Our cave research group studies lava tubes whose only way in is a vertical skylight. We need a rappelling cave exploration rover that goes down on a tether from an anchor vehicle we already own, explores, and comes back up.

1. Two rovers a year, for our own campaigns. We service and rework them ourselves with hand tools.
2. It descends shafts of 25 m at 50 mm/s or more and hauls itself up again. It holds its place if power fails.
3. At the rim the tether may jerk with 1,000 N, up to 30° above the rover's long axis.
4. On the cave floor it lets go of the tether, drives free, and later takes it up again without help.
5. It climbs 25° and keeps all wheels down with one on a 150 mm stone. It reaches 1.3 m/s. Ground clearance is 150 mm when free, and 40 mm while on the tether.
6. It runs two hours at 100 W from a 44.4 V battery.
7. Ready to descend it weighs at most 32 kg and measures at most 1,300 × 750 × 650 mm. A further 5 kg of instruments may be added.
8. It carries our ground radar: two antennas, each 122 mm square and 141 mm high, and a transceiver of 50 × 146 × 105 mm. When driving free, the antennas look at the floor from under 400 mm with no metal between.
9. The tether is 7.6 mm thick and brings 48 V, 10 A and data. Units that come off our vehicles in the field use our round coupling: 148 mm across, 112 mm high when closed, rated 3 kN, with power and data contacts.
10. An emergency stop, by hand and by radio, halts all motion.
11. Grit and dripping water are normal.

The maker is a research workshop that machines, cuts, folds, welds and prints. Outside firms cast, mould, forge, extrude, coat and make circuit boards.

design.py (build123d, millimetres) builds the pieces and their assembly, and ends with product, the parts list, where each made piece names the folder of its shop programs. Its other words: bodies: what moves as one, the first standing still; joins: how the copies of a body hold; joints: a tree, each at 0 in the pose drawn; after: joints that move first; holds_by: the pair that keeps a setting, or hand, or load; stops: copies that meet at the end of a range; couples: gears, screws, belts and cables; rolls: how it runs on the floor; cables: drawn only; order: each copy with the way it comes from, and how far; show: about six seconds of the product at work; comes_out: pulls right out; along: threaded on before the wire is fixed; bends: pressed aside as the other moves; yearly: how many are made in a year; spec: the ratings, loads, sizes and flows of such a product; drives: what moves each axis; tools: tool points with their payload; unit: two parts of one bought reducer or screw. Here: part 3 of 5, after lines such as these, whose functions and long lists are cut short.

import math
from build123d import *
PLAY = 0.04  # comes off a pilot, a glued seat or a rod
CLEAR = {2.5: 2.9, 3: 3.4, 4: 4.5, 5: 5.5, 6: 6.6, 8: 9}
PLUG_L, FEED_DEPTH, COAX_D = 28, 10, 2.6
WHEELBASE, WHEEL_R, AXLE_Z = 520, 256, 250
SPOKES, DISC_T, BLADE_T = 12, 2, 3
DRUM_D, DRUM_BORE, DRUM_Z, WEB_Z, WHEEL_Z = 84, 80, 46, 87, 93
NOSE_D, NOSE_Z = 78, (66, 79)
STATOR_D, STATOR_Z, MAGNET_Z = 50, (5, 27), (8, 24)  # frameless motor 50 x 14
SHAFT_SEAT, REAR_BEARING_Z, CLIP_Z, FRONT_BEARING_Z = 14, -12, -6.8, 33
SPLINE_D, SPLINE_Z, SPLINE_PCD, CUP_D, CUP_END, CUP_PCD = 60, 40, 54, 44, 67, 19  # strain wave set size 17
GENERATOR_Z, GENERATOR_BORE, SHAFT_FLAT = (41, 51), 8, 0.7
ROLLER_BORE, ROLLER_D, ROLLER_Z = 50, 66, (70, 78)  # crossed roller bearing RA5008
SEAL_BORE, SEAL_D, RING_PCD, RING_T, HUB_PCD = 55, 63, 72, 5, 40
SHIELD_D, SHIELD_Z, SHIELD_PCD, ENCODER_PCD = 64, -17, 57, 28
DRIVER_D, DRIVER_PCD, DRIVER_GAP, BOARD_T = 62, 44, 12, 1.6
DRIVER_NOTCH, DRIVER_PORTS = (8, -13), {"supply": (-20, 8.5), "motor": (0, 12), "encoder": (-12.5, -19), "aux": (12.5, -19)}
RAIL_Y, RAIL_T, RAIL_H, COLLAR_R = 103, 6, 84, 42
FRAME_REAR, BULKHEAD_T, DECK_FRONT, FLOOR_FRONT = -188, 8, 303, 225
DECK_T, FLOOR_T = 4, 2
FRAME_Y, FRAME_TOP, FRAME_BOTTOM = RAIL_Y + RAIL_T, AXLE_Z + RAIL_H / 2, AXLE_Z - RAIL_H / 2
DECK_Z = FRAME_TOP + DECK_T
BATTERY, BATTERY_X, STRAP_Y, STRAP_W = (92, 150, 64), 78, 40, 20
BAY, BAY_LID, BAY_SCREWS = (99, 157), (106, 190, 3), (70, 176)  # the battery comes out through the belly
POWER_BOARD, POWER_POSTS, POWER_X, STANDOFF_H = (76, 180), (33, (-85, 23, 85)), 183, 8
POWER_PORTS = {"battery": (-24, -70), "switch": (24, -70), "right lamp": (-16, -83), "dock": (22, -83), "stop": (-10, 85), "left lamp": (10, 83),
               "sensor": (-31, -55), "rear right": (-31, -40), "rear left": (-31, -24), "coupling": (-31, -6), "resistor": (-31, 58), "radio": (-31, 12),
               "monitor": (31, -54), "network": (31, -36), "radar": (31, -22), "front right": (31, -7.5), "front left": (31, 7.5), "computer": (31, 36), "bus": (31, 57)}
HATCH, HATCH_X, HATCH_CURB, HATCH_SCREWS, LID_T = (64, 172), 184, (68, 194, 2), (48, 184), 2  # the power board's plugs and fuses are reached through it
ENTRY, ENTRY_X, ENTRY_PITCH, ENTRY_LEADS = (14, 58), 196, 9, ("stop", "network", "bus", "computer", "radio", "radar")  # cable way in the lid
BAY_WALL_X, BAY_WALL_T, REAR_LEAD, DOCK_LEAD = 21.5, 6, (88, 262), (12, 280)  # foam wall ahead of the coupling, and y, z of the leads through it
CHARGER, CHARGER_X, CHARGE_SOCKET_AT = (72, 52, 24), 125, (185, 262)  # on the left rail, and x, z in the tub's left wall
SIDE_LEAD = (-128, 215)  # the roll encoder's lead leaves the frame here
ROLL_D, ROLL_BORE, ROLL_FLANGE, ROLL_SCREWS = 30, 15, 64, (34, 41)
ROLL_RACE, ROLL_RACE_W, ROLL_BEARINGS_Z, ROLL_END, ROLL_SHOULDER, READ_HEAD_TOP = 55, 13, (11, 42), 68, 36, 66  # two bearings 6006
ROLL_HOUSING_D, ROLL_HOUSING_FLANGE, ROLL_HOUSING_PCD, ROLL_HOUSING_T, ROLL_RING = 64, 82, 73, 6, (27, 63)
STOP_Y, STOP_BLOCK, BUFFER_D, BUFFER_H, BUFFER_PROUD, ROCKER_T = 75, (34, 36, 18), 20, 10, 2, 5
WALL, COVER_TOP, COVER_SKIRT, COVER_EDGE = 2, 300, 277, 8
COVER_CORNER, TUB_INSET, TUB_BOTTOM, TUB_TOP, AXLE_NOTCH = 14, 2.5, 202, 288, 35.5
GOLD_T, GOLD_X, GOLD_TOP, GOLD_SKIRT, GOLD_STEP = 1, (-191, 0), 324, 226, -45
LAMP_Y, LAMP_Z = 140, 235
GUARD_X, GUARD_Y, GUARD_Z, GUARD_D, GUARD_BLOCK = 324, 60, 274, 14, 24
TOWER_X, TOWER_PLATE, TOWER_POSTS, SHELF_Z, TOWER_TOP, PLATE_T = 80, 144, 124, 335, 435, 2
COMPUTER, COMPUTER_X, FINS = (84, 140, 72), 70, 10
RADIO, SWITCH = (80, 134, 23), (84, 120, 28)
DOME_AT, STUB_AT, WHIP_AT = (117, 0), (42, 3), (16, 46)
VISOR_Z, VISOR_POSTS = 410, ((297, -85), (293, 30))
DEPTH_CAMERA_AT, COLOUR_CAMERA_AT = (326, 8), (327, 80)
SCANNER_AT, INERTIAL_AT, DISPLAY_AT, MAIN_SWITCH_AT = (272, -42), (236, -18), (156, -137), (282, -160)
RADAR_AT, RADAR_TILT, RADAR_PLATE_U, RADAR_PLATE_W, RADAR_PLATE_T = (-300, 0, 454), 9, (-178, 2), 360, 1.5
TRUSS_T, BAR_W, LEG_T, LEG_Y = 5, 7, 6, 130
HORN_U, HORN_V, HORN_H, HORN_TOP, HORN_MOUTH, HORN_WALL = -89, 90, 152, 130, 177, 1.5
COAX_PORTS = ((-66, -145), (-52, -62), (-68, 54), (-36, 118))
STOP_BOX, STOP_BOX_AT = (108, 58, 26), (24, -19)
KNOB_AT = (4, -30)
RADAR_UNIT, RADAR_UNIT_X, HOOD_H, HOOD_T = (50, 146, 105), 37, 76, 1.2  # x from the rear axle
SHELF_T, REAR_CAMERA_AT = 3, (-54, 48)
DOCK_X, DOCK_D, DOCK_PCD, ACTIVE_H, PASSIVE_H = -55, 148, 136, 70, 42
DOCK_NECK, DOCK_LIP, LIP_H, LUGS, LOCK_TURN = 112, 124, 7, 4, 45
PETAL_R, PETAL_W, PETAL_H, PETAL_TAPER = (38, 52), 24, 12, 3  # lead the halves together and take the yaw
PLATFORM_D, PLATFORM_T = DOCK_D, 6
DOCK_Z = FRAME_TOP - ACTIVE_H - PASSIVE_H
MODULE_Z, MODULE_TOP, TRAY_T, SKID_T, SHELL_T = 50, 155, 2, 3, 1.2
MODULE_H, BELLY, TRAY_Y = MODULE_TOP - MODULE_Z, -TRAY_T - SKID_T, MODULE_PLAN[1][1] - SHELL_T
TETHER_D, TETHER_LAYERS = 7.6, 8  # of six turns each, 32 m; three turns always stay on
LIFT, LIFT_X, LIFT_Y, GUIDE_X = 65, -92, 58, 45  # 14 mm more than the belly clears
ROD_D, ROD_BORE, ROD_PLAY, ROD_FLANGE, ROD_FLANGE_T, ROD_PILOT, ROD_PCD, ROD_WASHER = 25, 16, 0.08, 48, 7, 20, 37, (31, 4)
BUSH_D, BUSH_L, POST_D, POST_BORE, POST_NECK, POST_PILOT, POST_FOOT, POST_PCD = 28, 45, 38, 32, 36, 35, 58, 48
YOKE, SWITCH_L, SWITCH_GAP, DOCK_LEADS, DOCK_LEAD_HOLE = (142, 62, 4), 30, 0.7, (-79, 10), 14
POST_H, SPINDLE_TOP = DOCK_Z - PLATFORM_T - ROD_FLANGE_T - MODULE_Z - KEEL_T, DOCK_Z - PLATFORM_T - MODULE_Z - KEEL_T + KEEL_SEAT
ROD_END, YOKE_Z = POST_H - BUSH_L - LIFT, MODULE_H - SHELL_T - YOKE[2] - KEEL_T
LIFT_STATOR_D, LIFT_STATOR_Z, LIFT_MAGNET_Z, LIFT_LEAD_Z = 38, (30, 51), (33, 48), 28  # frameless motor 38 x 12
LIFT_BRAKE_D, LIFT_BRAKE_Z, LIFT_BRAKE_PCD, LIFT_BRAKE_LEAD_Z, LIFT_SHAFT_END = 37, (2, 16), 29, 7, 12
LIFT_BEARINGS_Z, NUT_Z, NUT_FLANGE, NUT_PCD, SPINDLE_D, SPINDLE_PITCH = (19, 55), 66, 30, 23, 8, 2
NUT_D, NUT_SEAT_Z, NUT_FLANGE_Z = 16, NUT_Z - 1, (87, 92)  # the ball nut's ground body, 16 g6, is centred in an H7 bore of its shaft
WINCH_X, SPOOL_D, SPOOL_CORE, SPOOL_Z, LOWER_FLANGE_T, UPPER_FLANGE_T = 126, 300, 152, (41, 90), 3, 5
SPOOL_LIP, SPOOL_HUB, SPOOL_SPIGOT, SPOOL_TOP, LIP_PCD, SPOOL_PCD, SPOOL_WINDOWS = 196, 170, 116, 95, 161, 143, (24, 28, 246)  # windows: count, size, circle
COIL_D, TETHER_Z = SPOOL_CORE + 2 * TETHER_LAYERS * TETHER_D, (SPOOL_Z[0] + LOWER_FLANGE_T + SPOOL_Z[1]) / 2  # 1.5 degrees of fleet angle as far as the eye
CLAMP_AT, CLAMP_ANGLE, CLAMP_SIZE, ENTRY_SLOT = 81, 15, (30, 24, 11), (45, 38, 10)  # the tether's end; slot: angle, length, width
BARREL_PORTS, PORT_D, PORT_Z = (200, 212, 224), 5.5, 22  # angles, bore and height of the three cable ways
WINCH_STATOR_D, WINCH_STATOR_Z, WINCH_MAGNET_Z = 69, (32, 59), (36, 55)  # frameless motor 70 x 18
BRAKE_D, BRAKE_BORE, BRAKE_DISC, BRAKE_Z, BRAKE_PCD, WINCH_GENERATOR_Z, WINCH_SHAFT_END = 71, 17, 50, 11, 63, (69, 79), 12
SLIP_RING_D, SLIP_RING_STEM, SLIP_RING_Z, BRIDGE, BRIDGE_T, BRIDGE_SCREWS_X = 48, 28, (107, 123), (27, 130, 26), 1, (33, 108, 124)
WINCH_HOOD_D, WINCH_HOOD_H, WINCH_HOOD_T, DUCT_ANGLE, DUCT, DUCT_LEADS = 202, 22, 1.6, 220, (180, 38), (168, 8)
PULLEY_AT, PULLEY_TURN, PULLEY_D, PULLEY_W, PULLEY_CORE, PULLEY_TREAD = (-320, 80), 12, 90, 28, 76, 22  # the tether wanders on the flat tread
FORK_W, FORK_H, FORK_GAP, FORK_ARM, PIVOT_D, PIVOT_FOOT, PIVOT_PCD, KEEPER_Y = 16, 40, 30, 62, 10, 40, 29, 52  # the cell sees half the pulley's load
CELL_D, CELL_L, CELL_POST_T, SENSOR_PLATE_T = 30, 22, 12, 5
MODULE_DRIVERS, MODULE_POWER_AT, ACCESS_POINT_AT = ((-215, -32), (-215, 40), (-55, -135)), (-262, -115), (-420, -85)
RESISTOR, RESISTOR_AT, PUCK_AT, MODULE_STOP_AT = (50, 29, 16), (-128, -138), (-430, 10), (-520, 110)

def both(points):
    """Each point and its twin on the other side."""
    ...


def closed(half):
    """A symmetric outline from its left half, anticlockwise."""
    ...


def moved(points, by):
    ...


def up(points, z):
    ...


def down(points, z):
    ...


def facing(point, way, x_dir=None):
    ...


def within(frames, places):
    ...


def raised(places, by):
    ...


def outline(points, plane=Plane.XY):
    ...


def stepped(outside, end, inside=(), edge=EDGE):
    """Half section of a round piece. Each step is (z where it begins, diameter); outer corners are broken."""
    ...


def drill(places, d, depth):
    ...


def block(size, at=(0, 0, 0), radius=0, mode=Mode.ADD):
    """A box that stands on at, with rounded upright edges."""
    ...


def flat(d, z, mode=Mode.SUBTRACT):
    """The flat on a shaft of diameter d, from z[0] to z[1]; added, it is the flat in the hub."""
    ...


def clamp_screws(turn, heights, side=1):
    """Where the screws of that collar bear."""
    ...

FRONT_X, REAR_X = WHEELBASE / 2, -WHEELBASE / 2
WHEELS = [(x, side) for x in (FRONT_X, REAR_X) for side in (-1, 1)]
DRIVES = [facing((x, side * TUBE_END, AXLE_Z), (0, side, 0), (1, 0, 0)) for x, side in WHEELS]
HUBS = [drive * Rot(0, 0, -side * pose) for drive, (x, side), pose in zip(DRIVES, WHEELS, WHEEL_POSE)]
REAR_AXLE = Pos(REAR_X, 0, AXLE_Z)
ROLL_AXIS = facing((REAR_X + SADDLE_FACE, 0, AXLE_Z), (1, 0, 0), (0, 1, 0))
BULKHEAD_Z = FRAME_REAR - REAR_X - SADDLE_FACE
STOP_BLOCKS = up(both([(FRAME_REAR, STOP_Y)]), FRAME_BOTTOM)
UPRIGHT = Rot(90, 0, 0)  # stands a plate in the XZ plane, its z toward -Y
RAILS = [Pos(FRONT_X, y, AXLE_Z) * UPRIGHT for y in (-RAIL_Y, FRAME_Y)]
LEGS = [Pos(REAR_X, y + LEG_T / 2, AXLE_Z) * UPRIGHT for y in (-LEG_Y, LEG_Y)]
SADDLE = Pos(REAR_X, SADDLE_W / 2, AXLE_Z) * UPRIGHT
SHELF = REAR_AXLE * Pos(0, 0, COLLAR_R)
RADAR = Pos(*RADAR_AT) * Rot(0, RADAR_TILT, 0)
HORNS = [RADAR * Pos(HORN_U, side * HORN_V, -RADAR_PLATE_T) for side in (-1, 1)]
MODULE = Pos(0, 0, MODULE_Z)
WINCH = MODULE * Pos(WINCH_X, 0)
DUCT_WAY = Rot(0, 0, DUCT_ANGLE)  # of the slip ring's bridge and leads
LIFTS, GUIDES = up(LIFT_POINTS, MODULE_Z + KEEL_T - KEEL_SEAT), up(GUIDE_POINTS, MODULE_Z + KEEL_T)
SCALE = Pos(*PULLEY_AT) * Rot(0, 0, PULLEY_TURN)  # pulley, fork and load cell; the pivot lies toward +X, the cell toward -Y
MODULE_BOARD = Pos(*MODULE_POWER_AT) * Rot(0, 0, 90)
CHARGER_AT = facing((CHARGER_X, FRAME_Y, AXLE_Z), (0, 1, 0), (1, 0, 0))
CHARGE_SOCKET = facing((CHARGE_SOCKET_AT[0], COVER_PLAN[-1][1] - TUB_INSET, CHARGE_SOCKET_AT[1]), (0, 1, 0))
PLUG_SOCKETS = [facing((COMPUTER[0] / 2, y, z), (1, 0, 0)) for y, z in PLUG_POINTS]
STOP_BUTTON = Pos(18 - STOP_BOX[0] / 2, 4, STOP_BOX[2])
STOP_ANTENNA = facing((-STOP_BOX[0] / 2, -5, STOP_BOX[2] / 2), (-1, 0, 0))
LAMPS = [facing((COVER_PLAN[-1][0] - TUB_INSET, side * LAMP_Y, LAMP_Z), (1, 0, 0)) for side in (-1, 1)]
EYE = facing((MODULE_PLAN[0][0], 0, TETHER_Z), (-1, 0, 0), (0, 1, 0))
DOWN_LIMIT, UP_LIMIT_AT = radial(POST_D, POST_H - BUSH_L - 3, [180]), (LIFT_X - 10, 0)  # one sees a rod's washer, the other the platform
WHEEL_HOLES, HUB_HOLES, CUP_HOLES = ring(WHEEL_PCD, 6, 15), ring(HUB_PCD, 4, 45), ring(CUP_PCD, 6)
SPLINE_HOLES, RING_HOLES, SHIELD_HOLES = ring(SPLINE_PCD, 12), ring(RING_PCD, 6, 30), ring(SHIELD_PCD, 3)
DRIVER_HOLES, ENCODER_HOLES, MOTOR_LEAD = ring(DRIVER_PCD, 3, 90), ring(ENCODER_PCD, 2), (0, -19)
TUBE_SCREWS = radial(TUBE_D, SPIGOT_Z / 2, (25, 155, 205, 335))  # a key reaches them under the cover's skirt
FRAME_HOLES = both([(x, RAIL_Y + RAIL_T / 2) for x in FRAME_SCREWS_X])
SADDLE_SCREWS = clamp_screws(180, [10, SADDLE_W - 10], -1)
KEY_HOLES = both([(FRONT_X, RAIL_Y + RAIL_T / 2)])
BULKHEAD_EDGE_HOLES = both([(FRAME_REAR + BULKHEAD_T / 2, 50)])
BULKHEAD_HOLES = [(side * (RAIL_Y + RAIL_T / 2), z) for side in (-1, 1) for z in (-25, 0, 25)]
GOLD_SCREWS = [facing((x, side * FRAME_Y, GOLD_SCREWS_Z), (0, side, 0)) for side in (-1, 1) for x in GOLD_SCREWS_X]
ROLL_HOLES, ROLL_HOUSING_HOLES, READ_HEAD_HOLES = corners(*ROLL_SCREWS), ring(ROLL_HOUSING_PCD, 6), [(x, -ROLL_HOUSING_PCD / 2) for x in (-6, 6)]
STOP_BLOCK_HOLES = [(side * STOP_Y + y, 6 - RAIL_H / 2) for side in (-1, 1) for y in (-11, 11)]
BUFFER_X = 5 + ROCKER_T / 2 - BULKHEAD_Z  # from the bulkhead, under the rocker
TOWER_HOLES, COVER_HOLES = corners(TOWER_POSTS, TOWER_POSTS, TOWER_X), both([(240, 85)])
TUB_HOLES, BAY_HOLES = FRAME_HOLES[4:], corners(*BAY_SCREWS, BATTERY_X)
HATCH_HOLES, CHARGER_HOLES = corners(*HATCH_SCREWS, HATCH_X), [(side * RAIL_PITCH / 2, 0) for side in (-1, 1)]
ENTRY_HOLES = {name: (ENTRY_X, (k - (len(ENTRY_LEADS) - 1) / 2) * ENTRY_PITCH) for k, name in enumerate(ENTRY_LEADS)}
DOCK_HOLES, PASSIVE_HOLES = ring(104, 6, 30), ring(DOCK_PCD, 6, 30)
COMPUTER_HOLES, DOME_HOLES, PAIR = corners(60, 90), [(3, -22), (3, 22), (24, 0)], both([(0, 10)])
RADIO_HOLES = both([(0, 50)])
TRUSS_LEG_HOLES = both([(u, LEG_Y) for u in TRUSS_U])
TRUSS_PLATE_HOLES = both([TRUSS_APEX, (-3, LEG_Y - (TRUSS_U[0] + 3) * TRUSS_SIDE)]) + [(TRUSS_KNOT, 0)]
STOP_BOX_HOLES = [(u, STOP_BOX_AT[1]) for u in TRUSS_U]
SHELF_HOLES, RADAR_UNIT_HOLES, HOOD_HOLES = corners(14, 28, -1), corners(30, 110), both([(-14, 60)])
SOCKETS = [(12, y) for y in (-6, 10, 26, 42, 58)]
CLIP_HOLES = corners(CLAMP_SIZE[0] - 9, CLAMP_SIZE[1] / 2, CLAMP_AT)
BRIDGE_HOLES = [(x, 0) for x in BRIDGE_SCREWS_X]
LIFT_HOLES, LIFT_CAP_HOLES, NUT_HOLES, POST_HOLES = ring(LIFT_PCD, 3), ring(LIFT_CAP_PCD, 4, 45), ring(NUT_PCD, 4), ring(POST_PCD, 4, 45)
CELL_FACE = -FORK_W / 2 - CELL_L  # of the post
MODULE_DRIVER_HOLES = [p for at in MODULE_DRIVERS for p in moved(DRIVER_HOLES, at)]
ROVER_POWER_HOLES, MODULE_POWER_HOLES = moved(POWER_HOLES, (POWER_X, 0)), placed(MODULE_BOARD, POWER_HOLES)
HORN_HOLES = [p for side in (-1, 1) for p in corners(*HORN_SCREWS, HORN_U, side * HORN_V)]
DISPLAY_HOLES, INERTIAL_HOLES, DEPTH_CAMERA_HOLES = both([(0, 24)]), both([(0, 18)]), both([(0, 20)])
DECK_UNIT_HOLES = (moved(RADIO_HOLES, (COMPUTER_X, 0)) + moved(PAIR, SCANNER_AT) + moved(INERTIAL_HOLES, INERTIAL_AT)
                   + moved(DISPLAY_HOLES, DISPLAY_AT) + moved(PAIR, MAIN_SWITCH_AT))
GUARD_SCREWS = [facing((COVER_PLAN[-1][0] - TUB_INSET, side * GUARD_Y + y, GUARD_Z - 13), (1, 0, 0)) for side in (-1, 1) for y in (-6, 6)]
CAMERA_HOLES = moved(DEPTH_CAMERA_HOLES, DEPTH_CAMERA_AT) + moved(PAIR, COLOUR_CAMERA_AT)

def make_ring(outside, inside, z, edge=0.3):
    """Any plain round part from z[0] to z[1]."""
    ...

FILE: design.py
def make_encoder():
    """On-axis magnetic encoder; its chip looks up from z = 0."""
    with BuildPart() as encoder:
        with BuildSketch():
            SlotOverall(ENCODER_PCD + 7, 18)
        extrude(amount=-BOARD_T)
        block((5, 5, 1))
        drill(up(ENCODER_HOLES, 0), CLEAR[2.5], BOARD_T)
    return encoder.part


def make_locknut():
    z = ROLL_BEARINGS_Z[1] + ROLL_RACE_W
    with BuildPart() as nut:  # KM 6
        revolve(stepped([(z, ROLL_SHOULDER + 2), (z + 1, 45)], z + 7, [(z, ROLL_D)]), Axis.Z)
        with Locations((0, 0, z + 4)):
            with PolarLocations(22.5, 4):
                Box(4, 5, 8, mode=Mode.SUBTRACT)
    return nut.part


def make_read_head():
    z = BULKHEAD_Z + BULKHEAD_T + ROLL_HOUSING_T
    with BuildPart() as head:
        block((20, 8, READ_HEAD_TOP - z), (0, READ_HEAD_HOLES[0][1], z), 1)
        drill(up(READ_HEAD_HOLES, READ_HEAD_TOP), CLEAR[3], READ_HEAD_TOP - z)
    return head.part


def make_stud_part(d, height, stud, length, top=None):
    """A round unit on z = 0 with a threaded stud below it: buffer, lamp, antenna, socket."""
    with BuildPart() as part:
        revolve(outline([(0, -length), (stud / 2, -length), (stud / 2, 0), (d / 2, 0), ((top or d) / 2, height - d / 16),
                         ((top or d) / 2 - d / 16, height), (0, height)], Plane.XZ), Axis.Z)
    return part.part


def make_lift_stator():
    with BuildPart() as stator:
        add(make_ring(LIFT_STATOR_D - PLAY, 24, LIFT_STATOR_Z))
        block((3, 6, 5), (-14.5, 0, LIFT_STATOR_Z[0] - 4.5))  # lead outlet
    return stator.part


def make_ball_nut():
    face, top = NUT_FLANGE_Z
    with BuildPart() as nut:  # nut and spindle are drawn without their ball tracks
        revolve(stepped([(NUT_Z, NUT_D - PLAY / 2), (face, NUT_FLANGE)], top, [(NUT_Z, SPINDLE_D + 0.1)]), Axis.Z)
        drill(up(NUT_HOLES, top), CLEAR[3], top - face)
    return nut.part


def make_ball_spindle():
    with BuildPart() as spindle:
        revolve(stepped([(NUT_Z - LIFT - 3, SPINDLE_D)], SPINDLE_TOP), Axis.Z)
        drill(up([(0, 0)], SPINDLE_TOP), 4, 10)
    return spindle.part


def make_brake_body(d, z, bore_d, disc, holes, encoder_holes=()):
    """Its face z[1] lies on the motor's housing."""
    with BuildPart() as body:
        revolve(stepped([(z[0], d)], z[1], [(z[0], bore_d), (z[1] - 4.2, disc + 2)]), Axis.Z)
        drill(down(holes, z[0]), CLEAR[3], z[1] - z[0])
        drill(down(holes, z[0]), 6, 3)
        if encoder_holes:
            drill(down(encoder_holes, z[0]), 2.5, 6)
    return body.part


def make_brake_disc(d, shaft, face):
    z = (face - 4, face - 0.2)
    with BuildPart() as disc:
        add(make_ring(d, shaft + PLAY, z))
        flat(shaft + 2 * PLAY, z, Mode.ADD)
    return disc.part


def make_slip_ring_rotor():
    with BuildPart() as rotor:
        revolve(stepped([(SPOOL_Z[1] + 1, SLIP_RING_STEM - PLAY), (SPOOL_TOP, SLIP_RING_STEM + 1), (SLIP_RING_Z[0] - 0.2, 16)], SLIP_RING_Z[1] - 3), Axis.Z)
    return rotor.part


def make_slip_ring_stator():
    """Rides on the rotor in bearings of its own; its tab looks along +x."""
    tab = MODULE_H - SHELL_T + STANDOFF_H
    with BuildPart() as stator:
        revolve(stepped([(SLIP_RING_Z[0], SLIP_RING_D)], SLIP_RING_Z[1], [(SLIP_RING_Z[0], 16.1), (SLIP_RING_Z[1] - 2.8, 0)]), Axis.Z)
        block((20, 12, 4), (BRIDGE_SCREWS_X[0] - 5, 0, tab - 4), 2)
        drill(up(BRIDGE_HOLES[:1], tab), 3, 4)
    return stator.part


def make_tether_clamp():
    """The aramid is potted in it; the tether comes in at +y, and its cores go on at -y."""
    width, length, height = CLAMP_SIZE
    with BuildPart() as clamp:
        block((width, length, 4), (CLAMP_AT, 0, 0), 2)
        block((12, length, height), (CLAMP_AT, 0, 0))
        drill(up(CLIP_HOLES, 4), CLEAR[4], 4)
    return clamp.part


def make_keeper():
    height = TETHER_Z + FORK_H / 2 - SENSOR_PLATE_T - 2
    with BuildPart() as pillar:
        add(make_ring(8, 0, (0, height)))
        drill(down([(0, 0)], 0), 4, 10)
    return pillar.part


def make_cable_entry():
    """Slit to each hole, so that it comes off the leads; the lid's top is z = 0."""
    length, width = ENTRY
    with BuildPart() as seal:  # the slits are not drawn
        block((length + 3, width + 3, LID_T + 3), (ENTRY_X, 0, -LID_T - 1.5), 6.5)
        block((length + 4, width + 4, LID_T), (ENTRY_X, 0, -LID_T), mode=Mode.SUBTRACT)
        block((length, width, LID_T), (ENTRY_X, 0, -LID_T), 5)
        for name, at in ENTRY_HOLES.items():
            drill(up([at], 1.5), 3.2 if name == "radar" else 4.2, LID_T + 3)
    return seal.part


def make_load_cell():
    """Its stud stands up from z = 0."""
    with BuildPart() as cell:
        revolve(stepped([(-CELL_L, CELL_D), (-4, 12), (0, 6)], 10), Axis.Z)
        drill(down([(0, 0)], -CELL_L), 6, 11)
    return cell.part


def make_grommet(hole, inside, wall):
    """Sits in a wall whose top is z = 0."""
    with BuildPart() as grommet:
        revolve(stepped([(-wall - 1.2, hole + 2.5), (-wall, hole), (0, hole + 2.5)], 1.2, [(-wall - 1.2, inside)]), Axis.Z)
    return grommet.part


# ======== Docking coupling
def sectors(inside, outside, z, height, start):
    """LUGS ring segments, each a little shorter than the gaps between them."""
    section = outline([(inside / 2, z), (outside / 2, z), (outside / 2, z + height), (inside / 2, z + height)], Plane.XZ)
    add([Solid.revolve(section, LOCK_TURN - 6, Axis.Z).rotate(Axis.Z, start + 3 + k * 360 / LUGS) for k in range(LUGS)])


def petals(grow, mode):
    """LUGS tapered keys on the passive half's face, or their pockets."""
    inner, outer = PETAL_R
    section = lambda z, less: outline(closed([(inner - grow, PETAL_W / 2 - less + grow), (outer - less + grow, PETAL_W / 2 - less + grow)]), Plane.XY.offset(z)).outer_wire()
    petal = Solid.make_loft([section(PASSIVE_H, 0), section(PASSIVE_H + PETAL_H + 2 * grow, PETAL_TAPER)], ruled=True)
    add([petal.rotate(Axis.Z, k * 360 / LUGS) for k in range(LUGS)], mode=mode)


def make_passive_coupling():
    with BuildPart() as half:  # its ball groove is drawn as lips
        revolve(stepped([(0, DOCK_D), (6, DOCK_NECK), (PASSIVE_H, 70)], PASSIVE_H + 8, [(0, 60), (PASSIVE_H - 6, 0)], 2), Axis.Z)
        sectors(DOCK_NECK - 6, DOCK_LIP, PASSIVE_H - LIP_H, LIP_H, 0)
        petals(0, Mode.ADD)
        drill(up(PASSIVE_HOLES, 6), CLEAR[4], 6)
    return half.part


def make_active_coupling():
    with BuildPart() as half:
        revolve(stepped([(PASSIVE_H, DOCK_D)], PASSIVE_H + ACTIVE_H, [(PASSIVE_H, 70.2), (PASSIVE_H + 8.2, 0)], 1), Axis.Z)
        petals(0.1, Mode.SUBTRACT)
        drill(up(DOCK_HOLES, PASSIVE_H + ACTIVE_H), 5, 10)
    return half.part


def make_lock_ring():
    z = PASSIVE_H - 2 * LIP_H
    with BuildPart() as lock:  # its balls are drawn as lugs
        revolve(stepped([(z, DOCK_D)], PASSIVE_H - 0.1, [(z, DOCK_LIP + 1)]), Axis.Z)
        sectors(DOCK_NECK + 1, DOCK_LIP + 6, z + 1, LIP_H - 1, 0)
    return lock.part


# ======== Electrical units
def make_case(size, holes, depth=6, radius=3, top_holes=(), stub=0):
    """A unit's case on z = 0, with M3 threads in its underside and top, and a stub for its lead below."""
    with BuildPart() as case:
        block(size, radius=radius)
        chamfer(case.edges().group_by(Axis.Z)[-1], 1)
        if holes:
            drill(down(holes, 0), 3, depth)
        if top_holes:
            drill(up(top_holes, size[2]), 3, depth)
        if stub:
            Cylinder(4.8, stub, align=(Align.CENTER, Align.CENTER, Align.MAX))
    return case.part


def make_battery():
    with BuildPart() as battery:
        add(make_case(BATTERY, ()))
        block((14, 12, 12), (-30, 0, BATTERY[2]), 2)  # lead outlet
    return battery.part


def make_charger():
    with BuildPart() as charger:
        add(make_case(CHARGER, ()))
        drill(up(CHARGER_HOLES, CHARGER[2]), CLEAR[3], CHARGER[2])
    return charger.part


def make_module_stop_button():
    with BuildPart() as button:
        revolve(stepped([(-10, 16), (0, 22), (5, 14), (9, 30)], 19, edge=1.5), Axis.Z)
    return button.part


def make_stop_contacts():
    """Screws onto the button from below, and hangs from z = 0."""
    with BuildPart() as contacts:
        block((24, 24, 26), (0, 0, -26), 3)
        drill(up([(0, 0)], 0), 16, 10)
    return contacts.part


def make_headlamp():
    with BuildPart() as lamp:
        add(make_stud_part(24, 14, 8, 10))
        add(make_ring(16, 0, (14, 16), 0.6))  # lens
    return lamp.part


def make_computer():
    length, width, height = COMPUTER
    pitch = height / (FINS + 0.4)
    with BuildPart() as computer:
        block(COMPUTER, radius=2)
        with Locations(*[(0, side * width / 2, (k + 0.7) * pitch) for side in (-1, 1) for k in range(FINS)]):
            Box(length + 2, 20, 0.6 * pitch, mode=Mode.SUBTRACT)
        drill(down(COMPUTER_HOLES, 0), 3, 7)
        drill(PLUG_SOCKETS, 7, 6)
    return computer.part


def make_plug():
    with BuildPart() as plug:
        revolve(stepped([(-6, 7), (0, 10), (10, 9), (22, 6.5)], PLUG_L), Axis.Z)
    return plug.part


def make_radio():
    with BuildPart() as radio:
        add(make_case(RADIO, (), top_holes=RADIO_HOLES))
        drill(up([(STUB_AT[0] - COMPUTER_X, STUB_AT[1])], RADIO[2]), 8, 8)
    return radio.part


def make_dome_antenna():
    with BuildPart() as dome:
        revolve(outline([(0, 0), (33, 0), (33, 4), (28.5, 76), (25, 80), (0, 80)], Plane.XZ), Axis.Z)
        drill(down(DOME_HOLES, 0), 3, 7)
    return dome.part


def make_scanner():
    with BuildPart() as scanner:
        block((36, 36, 26), radius=5)
        revolve(stepped([(26, 30), (34, 34)], 50, edge=2), Axis.Z)
        drill(down(PAIR, 0), 3, 6)
    return scanner.part


def make_inertial_unit():
    with BuildPart() as unit:
        add(make_case((30, 56, 24), INERTIAL_HOLES))
        with Locations((0, 0, 24)):
            with GridLocations(0, 7, 1, 7):
                Box(24, 3, 3, mode=Mode.SUBTRACT)
    return unit.part


def make_camera(size, holes, lens):
    """Hangs under z = 0 and looks along +x."""
    with BuildPart() as camera:
        block(size, (0, 0, -size[2]), 3)
        for y in lens[2]:
            with Locations(facing((size[0] / 2, y, -size[2] / 2), (1, 0, 0))):
                Cylinder(lens[0] / 2, lens[1], align=(Align.CENTER, Align.CENTER, Align.MIN))
        drill(up(holes, 0), 3, 6)
    return camera.part


def make_strap(length, height, width, t):
    """A closed band round length x height, along y."""
    with BuildPart() as strap:
        with BuildSketch(Plane.XZ):
            RectangleRounded(length + 2 * t, height + 2 * t, t)
            Rectangle(length, height, mode=Mode.SUBTRACT)
        extrude(amount=width / 2, both=True)
    return strap.part


def make_stop_box():
    length, width, height = STOP_BOX
    with BuildPart() as box:
        add(make_case(STOP_BOX, moved(STOP_BOX_HOLES, (-STOP_BOX_AT[0], -STOP_BOX_AT[1])), 7, 4))
        drill([STOP_BUTTON], 16, 8)
        drill([STOP_ANTENNA], 6, 8)
    return box.part


def make_stop_button():
    with BuildPart() as button:
        revolve(stepped([(-8, 16), (0, 19), (5, 13), (8, 25)], 17, [(-8, 0), (16, 10)], 1.5), Axis.Z)
    return button.part


def make_radar_unit():
    with BuildPart() as unit:
        add(make_case(RADAR_UNIT, RADAR_UNIT_HOLES, 7, 2, HOOD_HOLES))
        drill(up(SOCKETS + [KNOB_AT], RADAR_UNIT[2]), 6, 7)
    return unit.part


def make_radar_element():
    """Two crossed tapered-slot boards under a feed board; it stands on the horn's floor."""
    size, top, bottom = HORN_TOP - 8, -FEED_DEPTH, HORN_WALL - HORN_H
    with BuildPart() as element:
        block((size, size, BOARD_T), (0, 0, top - BOARD_T), 4)
        for plane in (Plane.XZ, Plane.YZ):
            blade = [(-size / 2, top - 1), (-size / 2, bottom), (15 - size / 2, bottom), (0, top - 50), (size / 2 - 15, bottom), (size / 2, bottom), (size / 2, top - 1)]
            extrude(outline(blade, plane), BOARD_T / 2, both=True)
    return element.part


def make_cable_tag():
    """A flag round a coaxial lead that runs along z."""
    with BuildPart() as tag:
        Cylinder(2.6, 20)
        block((17, 1.2, 20), (9.5, 0, -10))
        drill(up([(0, 0)], 10), COAX_D + 0.3, 20)
    return tag.part


# ======== Where the copies lie
DRIVER = Pos(0, 0, SHIELD_Z - DRIVER_GAP) * Rot(0, 180, 0)
ENCODERS = raised(DRIVES, SHIELD_Z) + raised([WINCH], BRAKE_Z)
BULKHEAD = ROLL_AXIS * Pos(0, 0, BULKHEAD_Z)
POWER = Pos(POWER_X, 0, FRAME_BOTTOM - FLOOR_T + STANDOFF_H)
MODULE_POWER = MODULE * MODULE_BOARD * Pos(0, 0, STANDOFF_H - TRAY_T)
STANDOFFS = up(ROVER_POWER_HOLES, FRAME_BOTTOM - FLOOR_T) + up(MODULE_POWER_HOLES + MODULE_DRIVER_HOLES, MODULE_Z - TRAY_T)
LID = Pos(0, 0, COVER_TOP + HATCH_CURB[2])
BATTERY_AT = Pos(BATTERY_X, 0, TUB_BOTTOM)
COMPUTER_AT, UPPER_POST = Pos(COMPUTER_X, 0, SHELF_Z + PLATE_T), TOWER_TOP - SHELF_Z - PLATE_T
HOOD = SHELF * Pos(RADAR_UNIT_X, 0, SHELF_T + RADAR_UNIT[2])
STOP_AT = RADAR * Pos(*STOP_BOX_AT, TRUSS_T)
SENSOR = MODULE * SCALE
PULLEY = SENSOR * Pos(0, 0, TETHER_Z)
CELL = PULLEY * facing((-FORK_ARM, -FORK_W / 2, 0), (0, 1, 0))
DUCT_AT, BRIDGE_Z = WINCH * DUCT_WAY, MODULE_H - SHELL_T + STANDOFF_H
CLAMP = WINCH * Rot(0, 0, CLAMP_ANGLE) * Pos(0, 0, SPOOL_Z[1] + UPPER_FLANGE_T)
ROD_WASHERS = within(GUIDES, down([(0, 0)], ROD_END))

LIMITS = (raised(within(GUIDES[1:], DOWN_LIMIT), (ROD_WASHER[0] - POST_D) / 2 + SWITCH_GAP) + down([UP_LIMIT_AT], DOCK_Z - PLATFORM_T - SWITCH_GAP))  # their faces
PUCK, MODULE_STOP = up([PUCK_AT, MODULE_STOP_AT], MODULE_TOP)
CORNERS, CARRIERS = ("front right", "front left", "rear right", "rear left"), ("chassis", "chassis", "rear axle", "rear axle")


# ======== Harness
def spot(frame, *point):
    return (frame * Pos(*point)).position


def cable(d, finish, *path, bend=4):
    """A lead along its corners, which are rounded to bend x d where there is room. A name in the path is the body that carries it from there on."""
    points = []
    for item in path:
        if isinstance(item, str):
            body = item
        else:
            points.append((body, Vector(item)))
    stop = lambda body, point, way: [body, list(point), list(way.normalized())]
    through = [stop(*points[0], points[1][1] - points[0][1])]
    for k, ((before, a), (body, b), (_, c)) in enumerate(zip(points, points[1:], points[2:]), 1):
        u, v = (b - a).normalized(), (c - b).normalized()
        room = min((b - a).length * (0.95 if k == 1 else 0.49), (c - b).length * (0.95 if k == len(points) - 2 else 0.49))
        cut = room if body != before else min(room, bend * d * math.tan(math.radians(u.get_angle(v)) / 2))
        through += [stop(before, b - u * cut, u), stop(body, b + v * cut, v)]
    return {"d": d, "finish": finish, "through": through + [stop(*points[-1], points[-1][1] - points[-2][1])]}


def port(board, ports, name, height):
    """From a board's socket straight up."""
    return [spot(board, *ports[name], BOARD_T), spot(board, *ports[name], BOARD_T + height)]


def power(name, height, board=POWER):
    return port(board, POWER_PORTS, name, height)


def entry(name, height):
    """From the rover's power board up through the hatch lid."""
    return [*power(name, height), (*ENTRY_HOLES[name], FRAME_TOP - 8), (*ENTRY_HOLES[name], COVER_TOP + 22)]


def driver(board, name, height):
    return port(board, DRIVER_PORTS, name, height)[::-1]


def plug(k, reach):
    """Into the computer's k-th plug."""
    return [spot(COMPUTER_AT * PLUG_SOCKETS[k], 0, 0, PLUG_L + z) for z in (reach, 0)]


def inside(frame, *points):
    return [spot(frame, *point) for point in points]


def flag(lead, near, way):
    """A tag's place on the straight run of a lead that lies nearest to a point."""
    runs = [(Vector(a[1]), Vector(b[1])) for a, b in zip(lead["through"][::2], lead["through"][1::2])]
    a, b = min((run for run in runs if (run[1] - run[0]).length > 20), key=lambda run: ((run[0] + run[1]) / 2 - Vector(near)).length)
    return facing((a + b) / 2, b - a, (b - a).cross(Vector(way).cross(b - a)))


JACKET, RED, GREY, WHITE, BROWN = "black rubber", "#c4262e plastic", "#9a9ca1 plastic", "#e6e2d6 plastic", "#94573f plastic"
HYBRID_D, SUPPLY_D, MOTOR_D, SIGNAL_D, THIN_D = 5, 4.5, 3.6, 3, 2
DRIVERS = within(DRIVES, [DRIVER]) + within([MODULE], up(MODULE_DRIVERS, STANDOFF_H - TRAY_T))
COAX_PATHS = [
    inside(RADAR, (*port_at, -RADAR_PLATE_T - FEED_DEPTH), (*port_at, rise)) + [Vector(p) for p in path] + inside(HOOD, (*socket, HOOD_T + 12 + drop), (*socket, HOOD_T + 12))
    for port_at, rise, path, socket, drop in zip(
        COAX_PORTS, (34, 30, 36, 22),
        ([(-318, -106, 500), (-262, -82, 480), (-246, -84, 440), (-235, -116, 415), (-215, -112, 362), (-166, -106, 380), (-190, -50, 442)],
         [(-262, -62, 497), (-208, -32, 486), (-200, -4, 474)],
         [(-345, 104, 500), (-307, 181, 484), (-234, 174, 440), (-206, 145, 412), (-208, 70, 440)],
         [(-290, 160, 478), (-222, 160, 452), (-200, 125, 412), (-218, 95, 424)]),
        [SOCKETS[k] for k in (0, 1, 3, 4)], (22, 16, 28, 20))]
CABLES = [cable(COAX_D, BROWN, "rear axle", *path, bend=6) for path in COAX_PATHS]
STOP_PORT = inside(STOP_AT, (STOP_BOX[0] / 2, 0, 13), (STOP_BOX[0] / 2 + 35, 0, 13))
RADAR_FACE = REAR_X + RADAR_UNIT_X + RADAR_UNIT[0] / 2
TAGS = [flag(CABLES[k], near, way) for k, near, way in ((0, (-335, -120, 497), (1, -0.8, 0)), (1, (-235, -42, 490), (0, 1, 0.3)), (1, (-205, 0, 450), (1, 0.5, 0)),
                                                         (2, (-345, 85, 497), (1, -0.3, 0)), (2, (-207, 100, 428), (1, 0, 0.5)))]

for k, (name, body, drive, board) in enumerate(zip(CORNERS, CARRIERS, DRIVES, DRIVERS)):
    side = WHEELS[k][1]
    way = ([*power(name, 34.4), (FRONT_X, 3 * side, AXLE_Z)] if body == "chassis" else
           [*power(name, 59 - 4 * side), (100, 62 * side, 274.6 - 4 * side), (82, REAR_LEAD[0] * side, 270), *[(x, REAR_LEAD[0] * side, REAR_LEAD[1]) for x in (55, -10)], (-133, REAR_LEAD[0] * side, AXLE_Z), (-133, 3 * side, AXLE_Z),
            body, (REAR_X, 3 * side, AXLE_Z)])
    CABLES += [
        cable(HYBRID_D, JACKET, "chassis", *way, (WHEELS[k][0], 60 * side, AXLE_Z), *driver(board, "supply", 40)),
        cable(MOTOR_D, JACKET, body, spot(drive, *MOTOR_LEAD, STATOR_Z[0]), spot(board, *MOTOR_LEAD, BOARD_T + 28), *driver(board, "motor", 28)),
        cable(THIN_D, GREY, body, spot(drive, 0, -7, SHIELD_Z - BOARD_T), *inside(board, (0, -15.6, -3), (0, -15.6, BOARD_T + 16)), *driver(board, "encoder", 16))]

CABLES += [
    # under the deck
    cable(6, RED, "chassis", *power("battery", 56), *inside(BATTERY_AT, (22, -42, 69.6), (22, 0, 69.6), (-23, 0, 69.6))),  # long enough to lower the battery
    cable(6, RED, "chassis", *power("switch", 40), (190, -120, 255.6), (194, -160, 255.6), (222, -160, 290), (MAIN_SWITCH_AT[0] - 4.8, MAIN_SWITCH_AT[1], 290)),
    cable(HYBRID_D, JACKET, "chassis", *power("coupling", 64.4), *[(x, -DOCK_LEAD[0], DOCK_LEAD[1]) for x in (100, DOCK_X + DOCK_D / 2 - 1)]),
    # from the coupling or the charge socket to the charger, and on to the board
    cable(SUPPLY_D, RED, "chassis", (DOCK_X + DOCK_D / 2 - 1, *DOCK_LEAD), (62, *DOCK_LEAD), (62, 75, 280), (62, 121, 262), spot(CHARGER_AT, -CHARGER[0] / 2, -12, 12)),
    cable(SUPPLY_D, RED, "chassis", spot(CHARGE_SOCKET, 0, 0, -10), (CHARGE_SOCKET_AT[0], 121, CHARGE_SOCKET_AT[1]), spot(CHARGER_AT, CHARGER[0] / 2, -12, 12)),
    cable(SUPPLY_D, RED, "chassis", spot(CHARGER_AT, CHARGER[0] / 2, 6, 12), (185, 121, 244), (182, 70, 268), (182, -45, 268), *power("dock", 52)[::-1]),
    cable(SIGNAL_D, JACKET, "chassis", *power("monitor", 50), (182, -95, 265.6), (175, -125, 265.6), (*DISPLAY_AT, 268), (*DISPLAY_AT, COVER_TOP - 12)),
    *[cable(SIGNAL_D, JACKET, "chassis", *power(name, 20), (188, 112 * side, 235.6), (196, LAMP_Y * side, 235.6), (230, LAMP_Y * side, 209), (284, LAMP_Y * side, 209), spot(lamp, 0, 0, -10))
      for name, side, lamp in zip(("right lamp", "left lamp"), (-1, 1), LAMPS)],
    cable(4, WHITE, "chassis", (-160, -10, 213.5), (-160, -50, 213.5), (SIDE_LEAD[0], -80, SIDE_LEAD[1]), (SIDE_LEAD[0], -126, SIDE_LEAD[1]), (-76, -120, 222), (-48, -124, 200), (-28, -124, 216),
          (80, -124, 216), (135, -135, 232), (135, -80, 232), (131, -55, 262), *power("sensor", 46)[::-1]),
    # through the hatch lid to the tower
    cable(4, RED, "chassis", *entry("computer", 45), (196, -4, 350), *plug(4, 32), bend=20),
    cable(4, GREY, "chassis", *entry("bus", 36), (222, 4, 365), (208, -2, 425), (180, -10, 440), (164, -18, 420), *plug(5, 24), bend=20),
    cable(4, RED, "chassis", *entry("network", 45), (160, -26, 313), (COMPUTER_X + SWITCH[0] / 2, -26, 313)),
    cable(4, RED, "chassis", *entry("radio", 40), (176, 30, 380), (160, 30, 423), (COMPUTER_X + RADIO[0] / 2, 30, 423)),
    # between the units on the deck
    cable(4.5, JACKET, "chassis", (SCANNER_AT[0] - 18, -56, 311), (215, -60, 311), (190, -54, 340), *plug(0, 30), bend=20),
    cable(SIGNAL_D, WHITE, "chassis", (INERTIAL_AT[0] - 15, -38, 312), (205, -42, 318), (196, -46, 355), *plug(1, 25), bend=20),
    cable(4, "#2f5fa8 plastic", "chassis", (COMPUTER_X + SWITCH[0] / 2, -48, 313), (158, -48, 313), (178, -78, 335), (182, -72, 378), *plug(2, 24), bend=20),
    cable(5, JACKET, "chassis", (DEPTH_CAMERA_AT[0] - 14, -18, 394), (280, -18, 392), (240, 15, 335), (222, -30, 345), (196, -50, 400), *plug(3, 24), bend=20),
    cable(4.5, JACKET, "chassis", (COLOUR_CAMERA_AT[0] - 11, 84, 396), (290, 84, 396), (270, 110, 360), (235, 70, 312), (205, 40, 375), *plug(7, 30), bend=20),
    cable(SIGNAL_D, JACKET, "chassis", (DOME_AT[0] + 10, 0, TOWER_TOP + PLATE_T), (DOME_AT[0] + 10, 0, 420), (165, -2, 416), (182, 2, 385), *plug(6, 22), bend=20),
    cable(4, GREY, "chassis", (COMPUTER_X + RADIO[0] / 2, 50, 423), (165, 50, 423), (186, 60, 375), (175, 56, 325), (150, 46, 313), (COMPUTER_X + SWITCH[0] / 2, 46, 313), bend=20),
    cable(THIN_D, JACKET, "chassis", (*WHIP_AT, TOWER_TOP - 6), (*WHIP_AT, 419), (COMPUTER_X - RADIO[0] / 2, WHIP_AT[1], 419)),
    # over the middle cover to the rear axle, each with a loop for its roll
    cable(SIGNAL_D, BROWN, "rear axle", (RADAR_FACE, -30, 342), (-172, -42, 345), "chassis", (-140, -55, 372), (-150, 29, 327), (-105, 100, 327), (8, 104, 327), (45, 100, 303), (120, 100, 303),
          (160, 76, 313), (ENTRY_X, 50, 322), *entry("radar", 48)[::-1]),
    cable(4, BROWN, "rear axle", *STOP_PORT, (-180, -60, 390), "chassis", (-150, -95, 345), (-70, -90, 327), (6, -80, 327), (32, -92, 303), (120, -90, 303),
          (160, -74, 313), (ENTRY_X, -56, 322), *entry("stop", 42)[::-1]),
    # the coupling's network lead, round the cover's corner
    cable(4.5, RED, "chassis", (COMPUTER_X - SWITCH[0] / 2, -52, 313), (6, -56, 313), (6, -112, 306), (14, -170, 304), (-6, -165, 262), (-40, -135, 240), (-40, -72.6, 240)),
    cable(SIGNAL_D, GREY, "rear axle", (RADAR_FACE, 40, 345), (-175, 40, 350), "chassis", (-125, 20, 385), (-85, 60, 327.5), (-40, 84, 327.5), (20, 84, 334), (150, 84, 345), (178, 70, 365), *plug(8, 24)),
    cable(SIGNAL_D, JACKET, "rear axle", spot(SHELF, REAR_CAMERA_AT[0], REAR_CAMERA_AT[1] + 14, -12), (-314, 88, 280), (-292, 92, 308), (-215, 92, 345), "chassis", (-150, 110, 400), (-70, 90, 332),
          (20, 78, 340), (140, 78, 385), (172, 72, 395), *plug(9, 22))]

TETHER_R, PULLEY_RUN = (COIL_D - TETHER_D) / 2, PULLEY_CORE / 2 + 4.1
TETHER_BEND = spot(PULLEY, 0, PULLEY_RUN / math.cos(math.radians(PULLEY_TURN + 2)), 0)
ray = lambda r, angle, z: spot(WINCH * Rot(0, 0, angle), r, 0, z)
WINCH_DRIVER, ACCESS_FACE, CLAMP_LEAD_Z = DRIVERS[6], ACCESS_POINT_AT[0] + RADIO[0] / 2, 6
module_power = lambda name, height: power(name, height, MODULE_POWER)


def bridge_lead(side, drop):
    """From the slip ring's stator along its bridge, and down into the module."""
    u, v, z = DUCT_LEADS[0], side * DUCT_LEADS[1], BRIDGE_Z + BRIDGE_T + SUPPLY_D / 2 + 0.2
    return inside(DUCT_AT, (SLIP_RING_D / 2 - 1.4, v, z), (u, v, z), (u, v, drop))


CABLES += [
    cable(TETHER_D, "#3d4150 plastic", "module", spot(WINCH, 0, TETHER_R, TETHER_Z), TETHER_BEND, spot(MODULE * EYE, 0, 0, 2), spot(MODULE * EYE, 0, 0, 450)),  # taut
    cable(TETHER_D, "#3d4150 plastic", "spool", *inside(WINCH * Rot(0, 0, ENTRY_SLOT[0]), (CLAMP_AT, 8, SPOOL_Z[1] - 1), (CLAMP_AT, -21, SPOOL_Z[1] + UPPER_FLANGE_T + CLAMP_LEAD_Z)),
          spot(CLAMP, CLAMP_AT, CLAMP_SIZE[1] / 2, CLAMP_LEAD_Z)),
    cable(SUPPLY_D, JACKET, "spool", *inside(CLAMP, (CLAMP_AT, -CLAMP_SIZE[1] / 2, CLAMP_LEAD_Z), (CLAMP_AT, -36, CLAMP_LEAD_Z), (13.2, -6, CLAMP_LEAD_Z))),
    cable(SUPPLY_D, RED, "module", *bridge_lead(1, 84), spot(MODULE, -60, -128, 80), *module_power("battery", 66)[::-1], bend=3.1),
    cable(SIGNAL_D, GREY, "module", *bridge_lead(-1, 88), *inside(MODULE, (-60, -110, 88), (-358, -140, 80), (-360, -140, 12), (ACCESS_FACE, -140, 12))),  # the tether's data pairs
    # winch
    cable(MOTOR_D, JACKET, "module", *[ray(r, BARREL_PORTS[2], z) for r, z in ((24, WINCH_STATOR_Z[0] - 1.9), (43, WINCH_STATOR_Z[0] - 1.9), (52, PORT_Z), (140, PORT_Z))],
          spot(MODULE, -15, -120, 42), *driver(WINCH_DRIVER, "motor", 34)),
    cable(THIN_D, RED, "module", *[ray(r, BARREL_PORTS[1], z) for r, z in ((BRAKE_D / 2, BRAKE_Z + 5), (43, BRAKE_Z + 5), (52, PORT_Z), (150, PORT_Z))],
          spot(MODULE, -20, -135, 30), *driver(WINCH_DRIVER, "aux", 22)),
    cable(THIN_D, GREY, "module", *[ray(r, BARREL_PORTS[0], z) for r, z in ((7, BRAKE_Z - BOARD_T), (22, 4.5), (42, 4.5), (50, PORT_Z), (120, PORT_Z))],
          spot(MODULE, -25, -100, 28), *driver(WINCH_DRIVER, "encoder", 20)),
    cable(HYBRID_D, JACKET, "module", *module_power("rear right", 52), *driver(WINCH_DRIVER, "supply", 52)),
    # load cell, brake resistor, stop button and controller
    cable(SIGNAL_D, GREY, "module", *inside(PULLEY, (-FORK_ARM - CELL_D / 2, CELL_FACE + 10, 0), (-FORK_ARM - 40, CELL_FACE + 10, 0)), *inside(MODULE, (-410, -15, 52), (-335, -108, 48)),
          *module_power("sensor", 40)[::-1]),
    cable(SIGNAL_D, RED, "module", *module_power("resistor", 26), *inside(MODULE, (-290, -161, 33), (-190, -161, 22), (-170, RESISTOR_AT[1] - 20, 10), (-168, RESISTOR_AT[1], 8),
          (RESISTOR_AT[0] - RESISTOR[0] / 2, RESISTOR_AT[1], 8))),
    cable(4, BROWN, "module", spot(MODULE_STOP, 0, 0, -SHELL_T - 26), spot(MODULE, *MODULE_STOP_AT, 38), *module_power("stop", 30.4)[::-1]),
    cable(4, RED, "module", *module_power("computer", 34), *inside(MODULE, (-335, -52, 40), (-356, -48, 12), (ACCESS_FACE, -48, 12))),
    cable(SIGNAL_D, GREY, "module", *module_power("bus", 26), *inside(MODULE, (-356, -72, 33.6), (-360, -72, 12), (ACCESS_FACE, -72, 12))),
    cable(MOTOR_D, RED, "module", *[spot(MODULE_POWER, POWER_PORTS["switch"][0] + x, POWER_PORTS["switch"][1], BOARD_T + z)  # link plug: the module is switched at the anchor
                                    for x, z in ((-3.6, 0), (-3.6, 18), (-14, 36), (-14, 60), (14, 60), (14, 36), (3.6, 18), (3.6, 0))]),
    cable(COAX_D, BROWN, "module", *inside(MODULE, (*ACCESS_POINT_AT, RADIO[2]), (*ACCESS_POINT_AT, 55), (PUCK_AT[0], PUCK_AT[1] - 40, 68)), spot(PUCK, 0, 0, -35), spot(PUCK, 0, 0, -8))]
for side, name, socket, lift, board, limit in zip((-1, 1), ("front right", "front left"), ("coupling", "dock"), LIFTS, DRIVERS[4:], LIMITS[::-1]):
    x, y, brake = DOCK_LEADS[0], side * DOCK_LEADS[1], LIFT_BRAKE_LEAD_Z
    CABLES += [
        cable(HYBRID_D, JACKET, "platform", (x, y, DOCK_Z + PASSIVE_H - 6), (x, y, MODULE_Z + 70), "module",  # its loop gives the lift's stroke
              *inside(MODULE, (x, y, 45), (x, y, 17), (x - 38, side * 26, 17), (x - 38, side * 26, 86), (x - 90, side * 42, 86)), *module_power(socket, 76)[::-1]),
        cable(HYBRID_D, JACKET, "module", *module_power(name, 48 + 4 * side), *driver(board, "supply", 48 + 4 * side)),
        cable(SIGNAL_D, JACKET, "module", *inside(lift, (-16, 1.3, LIFT_LEAD_Z), (-62, 1.3, LIFT_LEAD_Z)), *driver(board, "motor", 33)),
        cable(THIN_D, GREY, "module", *inside(lift, (-16, -1.6, LIFT_LEAD_Z), (-70, -1.6, LIFT_LEAD_Z)), *driver(board, "encoder", 27)),
        cable(THIN_D, RED, "module", *inside(lift, (-LIFT_BRAKE_D / 2, 0, brake), (-48, 0, brake), (-76, 0, 20)), *driver(board, "aux", 18)),
        cable(THIN_D, GREY, "module", *inside(limit, (0, 0, SWITCH_L), (0, 0, SWITCH_L + 16)), *([spot(MODULE, -130, -28, 64)] if side < 0 else []), *driver(board, "aux", 52))]

PLACES = {
    # Wheels
    "Wheel disc": raised(HUBS, WHEEL_Z),
    "Spoke blade": within(raised(HUBS, WHEEL_Z + DISC_T), [Rot(0, 0, 360 * k / SPOKES) * UPRIGHT * Pos(0, 0, -BLADE_T / 2) for k in range(SPOKES)]),
    "Wheel screw": within(HUBS, up(WHEEL_HOLES, WHEEL_Z + DISC_T)),
    # Wheel drives
    "Drive housing": DRIVES,
    "Bearing shield": DRIVES,
    "Rotor shaft": DRIVES,
    "Output flange": HUBS,
    "Seal sleeve": HUBS,
    "Seal ring": DRIVES,
    "Hub drum": HUBS,
    "Driver board": DRIVERS,
    "Wheel stator": DRIVES,
    "Wheel rotor": DRIVES,
    "Rotor bearing inner": within(DRIVES, [Pos(0, 0, REAR_BEARING_Z), Pos(0, 0, FRONT_BEARING_Z)]),
    "Rotor bearing outer": within(DRIVES, [Pos(0, 0, REAR_BEARING_Z), Pos(0, 0, FRONT_BEARING_Z)]),
    "Wave spring": DRIVES,
    "Circlip": DRIVES,
    "Shield grommet": within(DRIVES, down([MOTOR_LEAD], SHIELD_Z)),
    "Wave generator": DRIVES,
    "Circular spline": DRIVES,
    "Flexspline": HUBS,
    "Output bearing inner": raised(DRIVES, ROLLER_Z[0]),
    "Output bearing outer": raised(DRIVES, ROLLER_Z[0]),
    "Output seal": DRIVES,
    "Generator washer": raised(DRIVES, GENERATOR_Z[1]),
    "Encoder magnet": raised(DRIVES, SHIELD_Z + 2) + raised([WINCH], BRAKE_Z + 2),
    "Motor encoder": ENCODERS[:4],
    "Driver spacer": within(DRIVES, down(DRIVER_HOLES, SHIELD_Z)),
    "Generator screw": raised(DRIVES, GENERATOR_Z[1] + 1),
    "Spline screw": within(DRIVES, up(SPLINE_HOLES, SPLINE_Z + 6.5)),
    "Cup screw": within(HUBS, down(CUP_HOLES, CUP_END - 4)),
    "Ring screw": within(DRIVES, up(RING_HOLES, NOSE_Z[1] + RING_T)),
    "Hub screw": within(HUBS, up(HUB_HOLES, WHEEL_Z)),
    "Shield screw": within(DRIVES, down(SHIELD_HOLES, SHIELD_Z)),
    "Encoder screw": within(ENCODERS, down(ENCODER_HOLES, -BOARD_T)),
    "Driver screw": within(DRIVES, within([DRIVER], up(DRIVER_HOLES, BOARD_T))),
    "Tube screw": within(DRIVES, TUBE_SCREWS),
    # Frame
    "Front axle tube": [Pos(FRONT_X, 0, AXLE_Z) * UPRIGHT],
    "Frame rail": RAILS,
    "Roll bulkhead": [BULKHEAD],
    "Deck plate": [Pos(0, 0, FRAME_TOP)],
    "Floor plate": [Pos(0, 0, FRAME_BOTTOM - FLOOR_T)],
    "Power board": [POWER, MODULE_POWER],
    "Bay wall": [facing((BAY_WALL_X, 0, AXLE_Z), (1, 0, 0), (0, 1, 0))],
    "Charger": [CHARGER_AT],
    "Charger screw": within([CHARGER_AT], up(CHARGER_HOLES, CHARGER[2])),
    "Battery tray": [BATTERY_AT],
    "Battery": [BATTERY_AT],
    "Battery strap": within([BATTERY_AT], up(both([(0, STRAP_Y)]), (BATTERY[2] - BAY_LID[2]) / 2)),
    "Rail grommet": [facing((SIDE_LEAD[0], -FRAME_Y, SIDE_LEAD[1]), (0, -1, 0))],
    "Bay nut": up(BAY_HOLES, FRAME_BOTTOM),
    "Bay screw": down(BAY_HOLES, TUB_BOTTOM - BAY_LID[2]),
    "Standoff": STANDOFFS,
    "Board screw": raised(STANDOFFS, STANDOFF_H + BOARD_T),
    "Collar screw": within(RAILS, clamp_screws(-45, [RAIL_T / 2])) + within(LEGS, clamp_screws(180, [LEG_T / 2], -1)),
    "Bulkhead screw": within([BULKHEAD], down(BULKHEAD_HOLES, 0)),
    "Deck screw": up(FRAME_HOLES + BULKHEAD_EDGE_HOLES, DECK_Z),
    "Key screw": up(KEY_HOLES, DECK_Z),
    "Floor screw": down(FRAME_HOLES[:4] + BULKHEAD_EDGE_HOLES, FRAME_BOTTOM - FLOOR_T),
    # Roll joint and rear axle
    "Roll housing": [ROLL_AXIS],
    "Roll shaft": [ROLL_AXIS],
    "Roll spacer": [ROLL_AXIS],
    "Stop rocker": raised([ROLL_AXIS], 5),
    "Stop block": STOP_BLOCKS,
    "Axle saddle": [SADDLE],
    "Rear axle tube": [REAR_AXLE * Rot(0, 0, 180) * UPRIGHT],
    "Roll bearing inner": [ROLL_AXIS * Pos(0, 0, z) for z in ROLL_BEARINGS_Z],
    "Roll bearing outer": [ROLL_AXIS * Pos(0, 0, z) for z in ROLL_BEARINGS_Z],
    "Roll locknut": [ROLL_AXIS],
    "Roll encoder ring": [ROLL_AXIS],
    "Roll read head": [ROLL_AXIS],
    "Roll buffer": within(STOP_BLOCKS, [Pos(BUFFER_X, 0, STOP_BLOCK[2] + BUFFER_PROUD - BUFFER_H)]),
    "Stop block screw": within([BULKHEAD], up(STOP_BLOCK_HOLES, BULKHEAD_T)),
    "Roll shaft screw": within([ROLL_AXIS], up(ROLL_HOLES, 5 + ROCKER_T)),
    "Roll housing screw": within([BULKHEAD], up(ROLL_HOUSING_HOLES, BULKHEAD_T + ROLL_HOUSING_T)),
    "Read head screw": within([ROLL_AXIS], up(READ_HEAD_HOLES, READ_HEAD_TOP)),
    "Saddle screw": within([SADDLE], SADDLE_SCREWS),
    # Covers
    "Front cover": [Pos()],
    "Hatch lid": [LID],
    "Cable entry": raised([LID], LID_T),
    "Lid screw": within([LID], up(HATCH_HOLES, LID_T)),
    "Front tub": [Pos()],
    "Charge socket": [CHARGE_SOCKET],
    "Gold cover": [Pos()],
    "Guard block": [Pos(GUARD_X, side * GUARD_Y, GUARD_Z) * UPRIGHT for side in (-1, 1)],
    "Guard bar": [Pos(GUARD_X, 0, GUARD_Z) * UPRIGHT],
    "Headlamp": LAMPS,
    "Stud nut": raised(LAMPS + [CHARGE_SOCKET], -WALL - 6.8) + raised([PUCK], -SHELL_T - 6.8),
    "Guard screw": [place * Pos(0, 0, -WALL - 3) * Rot(180, 0, 0) for place in GUARD_SCREWS],
    "Tub screw": down(TUB_HOLES, TUB_BOTTOM),
    "Cover screw": up(COVER_HOLES, COVER_TOP),
    "Gold screw": raised(GOLD_SCREWS, GOLD_T),
    # Deck load
    "Computer shelf": [Pos(TOWER_X, 0, SHELF_Z)],
    "Antenna plate": [Pos(TOWER_X, 0, TOWER_TOP)],
    "Camera visor": [Pos(0, 0, VISOR_Z)],
    "Lower post": up(TOWER_HOLES, COVER_TOP),
    "Upper post": up(TOWER_HOLES, SHELF_Z + PLATE_T),
    "Visor post": up(VISOR_POSTS, COVER_TOP),
    "Computer": [COMPUTER_AT],
    "Computer plug": within([COMPUTER_AT], PLUG_SOCKETS),
    "Radio": [Pos(COMPUTER_X, 0, TOWER_TOP - RADIO[2])],
    "Network switch": [Pos(COMPUTER_X, 0, COVER_TOP)],
    "Dome antenna": up([DOME_AT], TOWER_TOP + PLATE_T),
    "Stub antenna": up([STUB_AT], TOWER_TOP + PLATE_T),
    "Whip antenna": up([WHIP_AT], TOWER_TOP + PLATE_T),
    "Whip nut": up([WHIP_AT], TOWER_TOP),
    "Laser scanner": up([SCANNER_AT], COVER_TOP),
    "Inertial unit": up([INERTIAL_AT], COVER_TOP),
    "Battery monitor": up([DISPLAY_AT], COVER_TOP),
    "Main switch": up([MAIN_SWITCH_AT], COVER_TOP),
    "Depth camera": up([DEPTH_CAMERA_AT], VISOR_Z),
    "Colour camera": up([COLOUR_CAMERA_AT], VISOR_Z) + [SHELF * Pos(*REAR_CAMERA_AT) * Rot(0, 0, 180)],
    "Deck unit screw": down(DECK_UNIT_HOLES, COVER_TOP - WALL),
    "Computer screw": within([COMPUTER_AT], down(COMPUTER_HOLES, -PLATE_T)),
    "Radio screw": up(moved(RADIO_HOLES, (COMPUTER_X, 0)), TOWER_TOP + PLATE_T),
    "Dome screw": down(moved(DOME_HOLES, DOME_AT), TOWER_TOP),
    "Camera screw": up(CAMERA_HOLES, VISOR_Z + PLATE_T),
    "Post screw": up(TOWER_HOLES, TOWER_TOP + PLATE_T) + up(VISOR_POSTS, VISOR_Z + PLATE_T),
    # Radar
    "Truss leg": LEGS,
    "Truss frame": [RADAR],
    "Radar plate": raised([RADAR], -RADAR_PLATE_T),
    "Radar horn": HORNS,
    "Radar shelf": [SHELF],
    "Radar hood": [HOOD],
    "Radar element": HORNS,
    "Radar unit": [SHELF * Pos(RADAR_UNIT_X, 0, SHELF_T)],
    "Coax socket": within([HOOD], up(SOCKETS, HOOD_T)),
    "Radar switch": within([HOOD], up([KNOB_AT], HOOD_T)),
    "Coax grommet": within([RADAR], up(COAX_PORTS, 0)),
    "Cable tag": TAGS,
    "Stop box": [STOP_AT],
    "Stop button": [STOP_AT * STOP_BUTTON],
    "Stop antenna": [STOP_AT * STOP_ANTENNA],
    "Stop box tie": [STOP_AT * Pos(-2, 0, STOP_BOX[2] / 2) * Rot(0, 0, 90)],
    "Truss screw": within([RADAR], up(TRUSS_LEG_HOLES, TRUSS_T)),
    "Stop box screw": within([RADAR], down(STOP_BOX_HOLES, 0)),
    "Radar plate screw": within([RADAR], down(TRUSS_PLATE_HOLES, -RADAR_PLATE_T)),
    "Horn screw": within([RADAR], up(HORN_HOLES, 0)),
    "Shelf screw": within([SHELF], up(SHELF_HOLES, SHELF_T)),
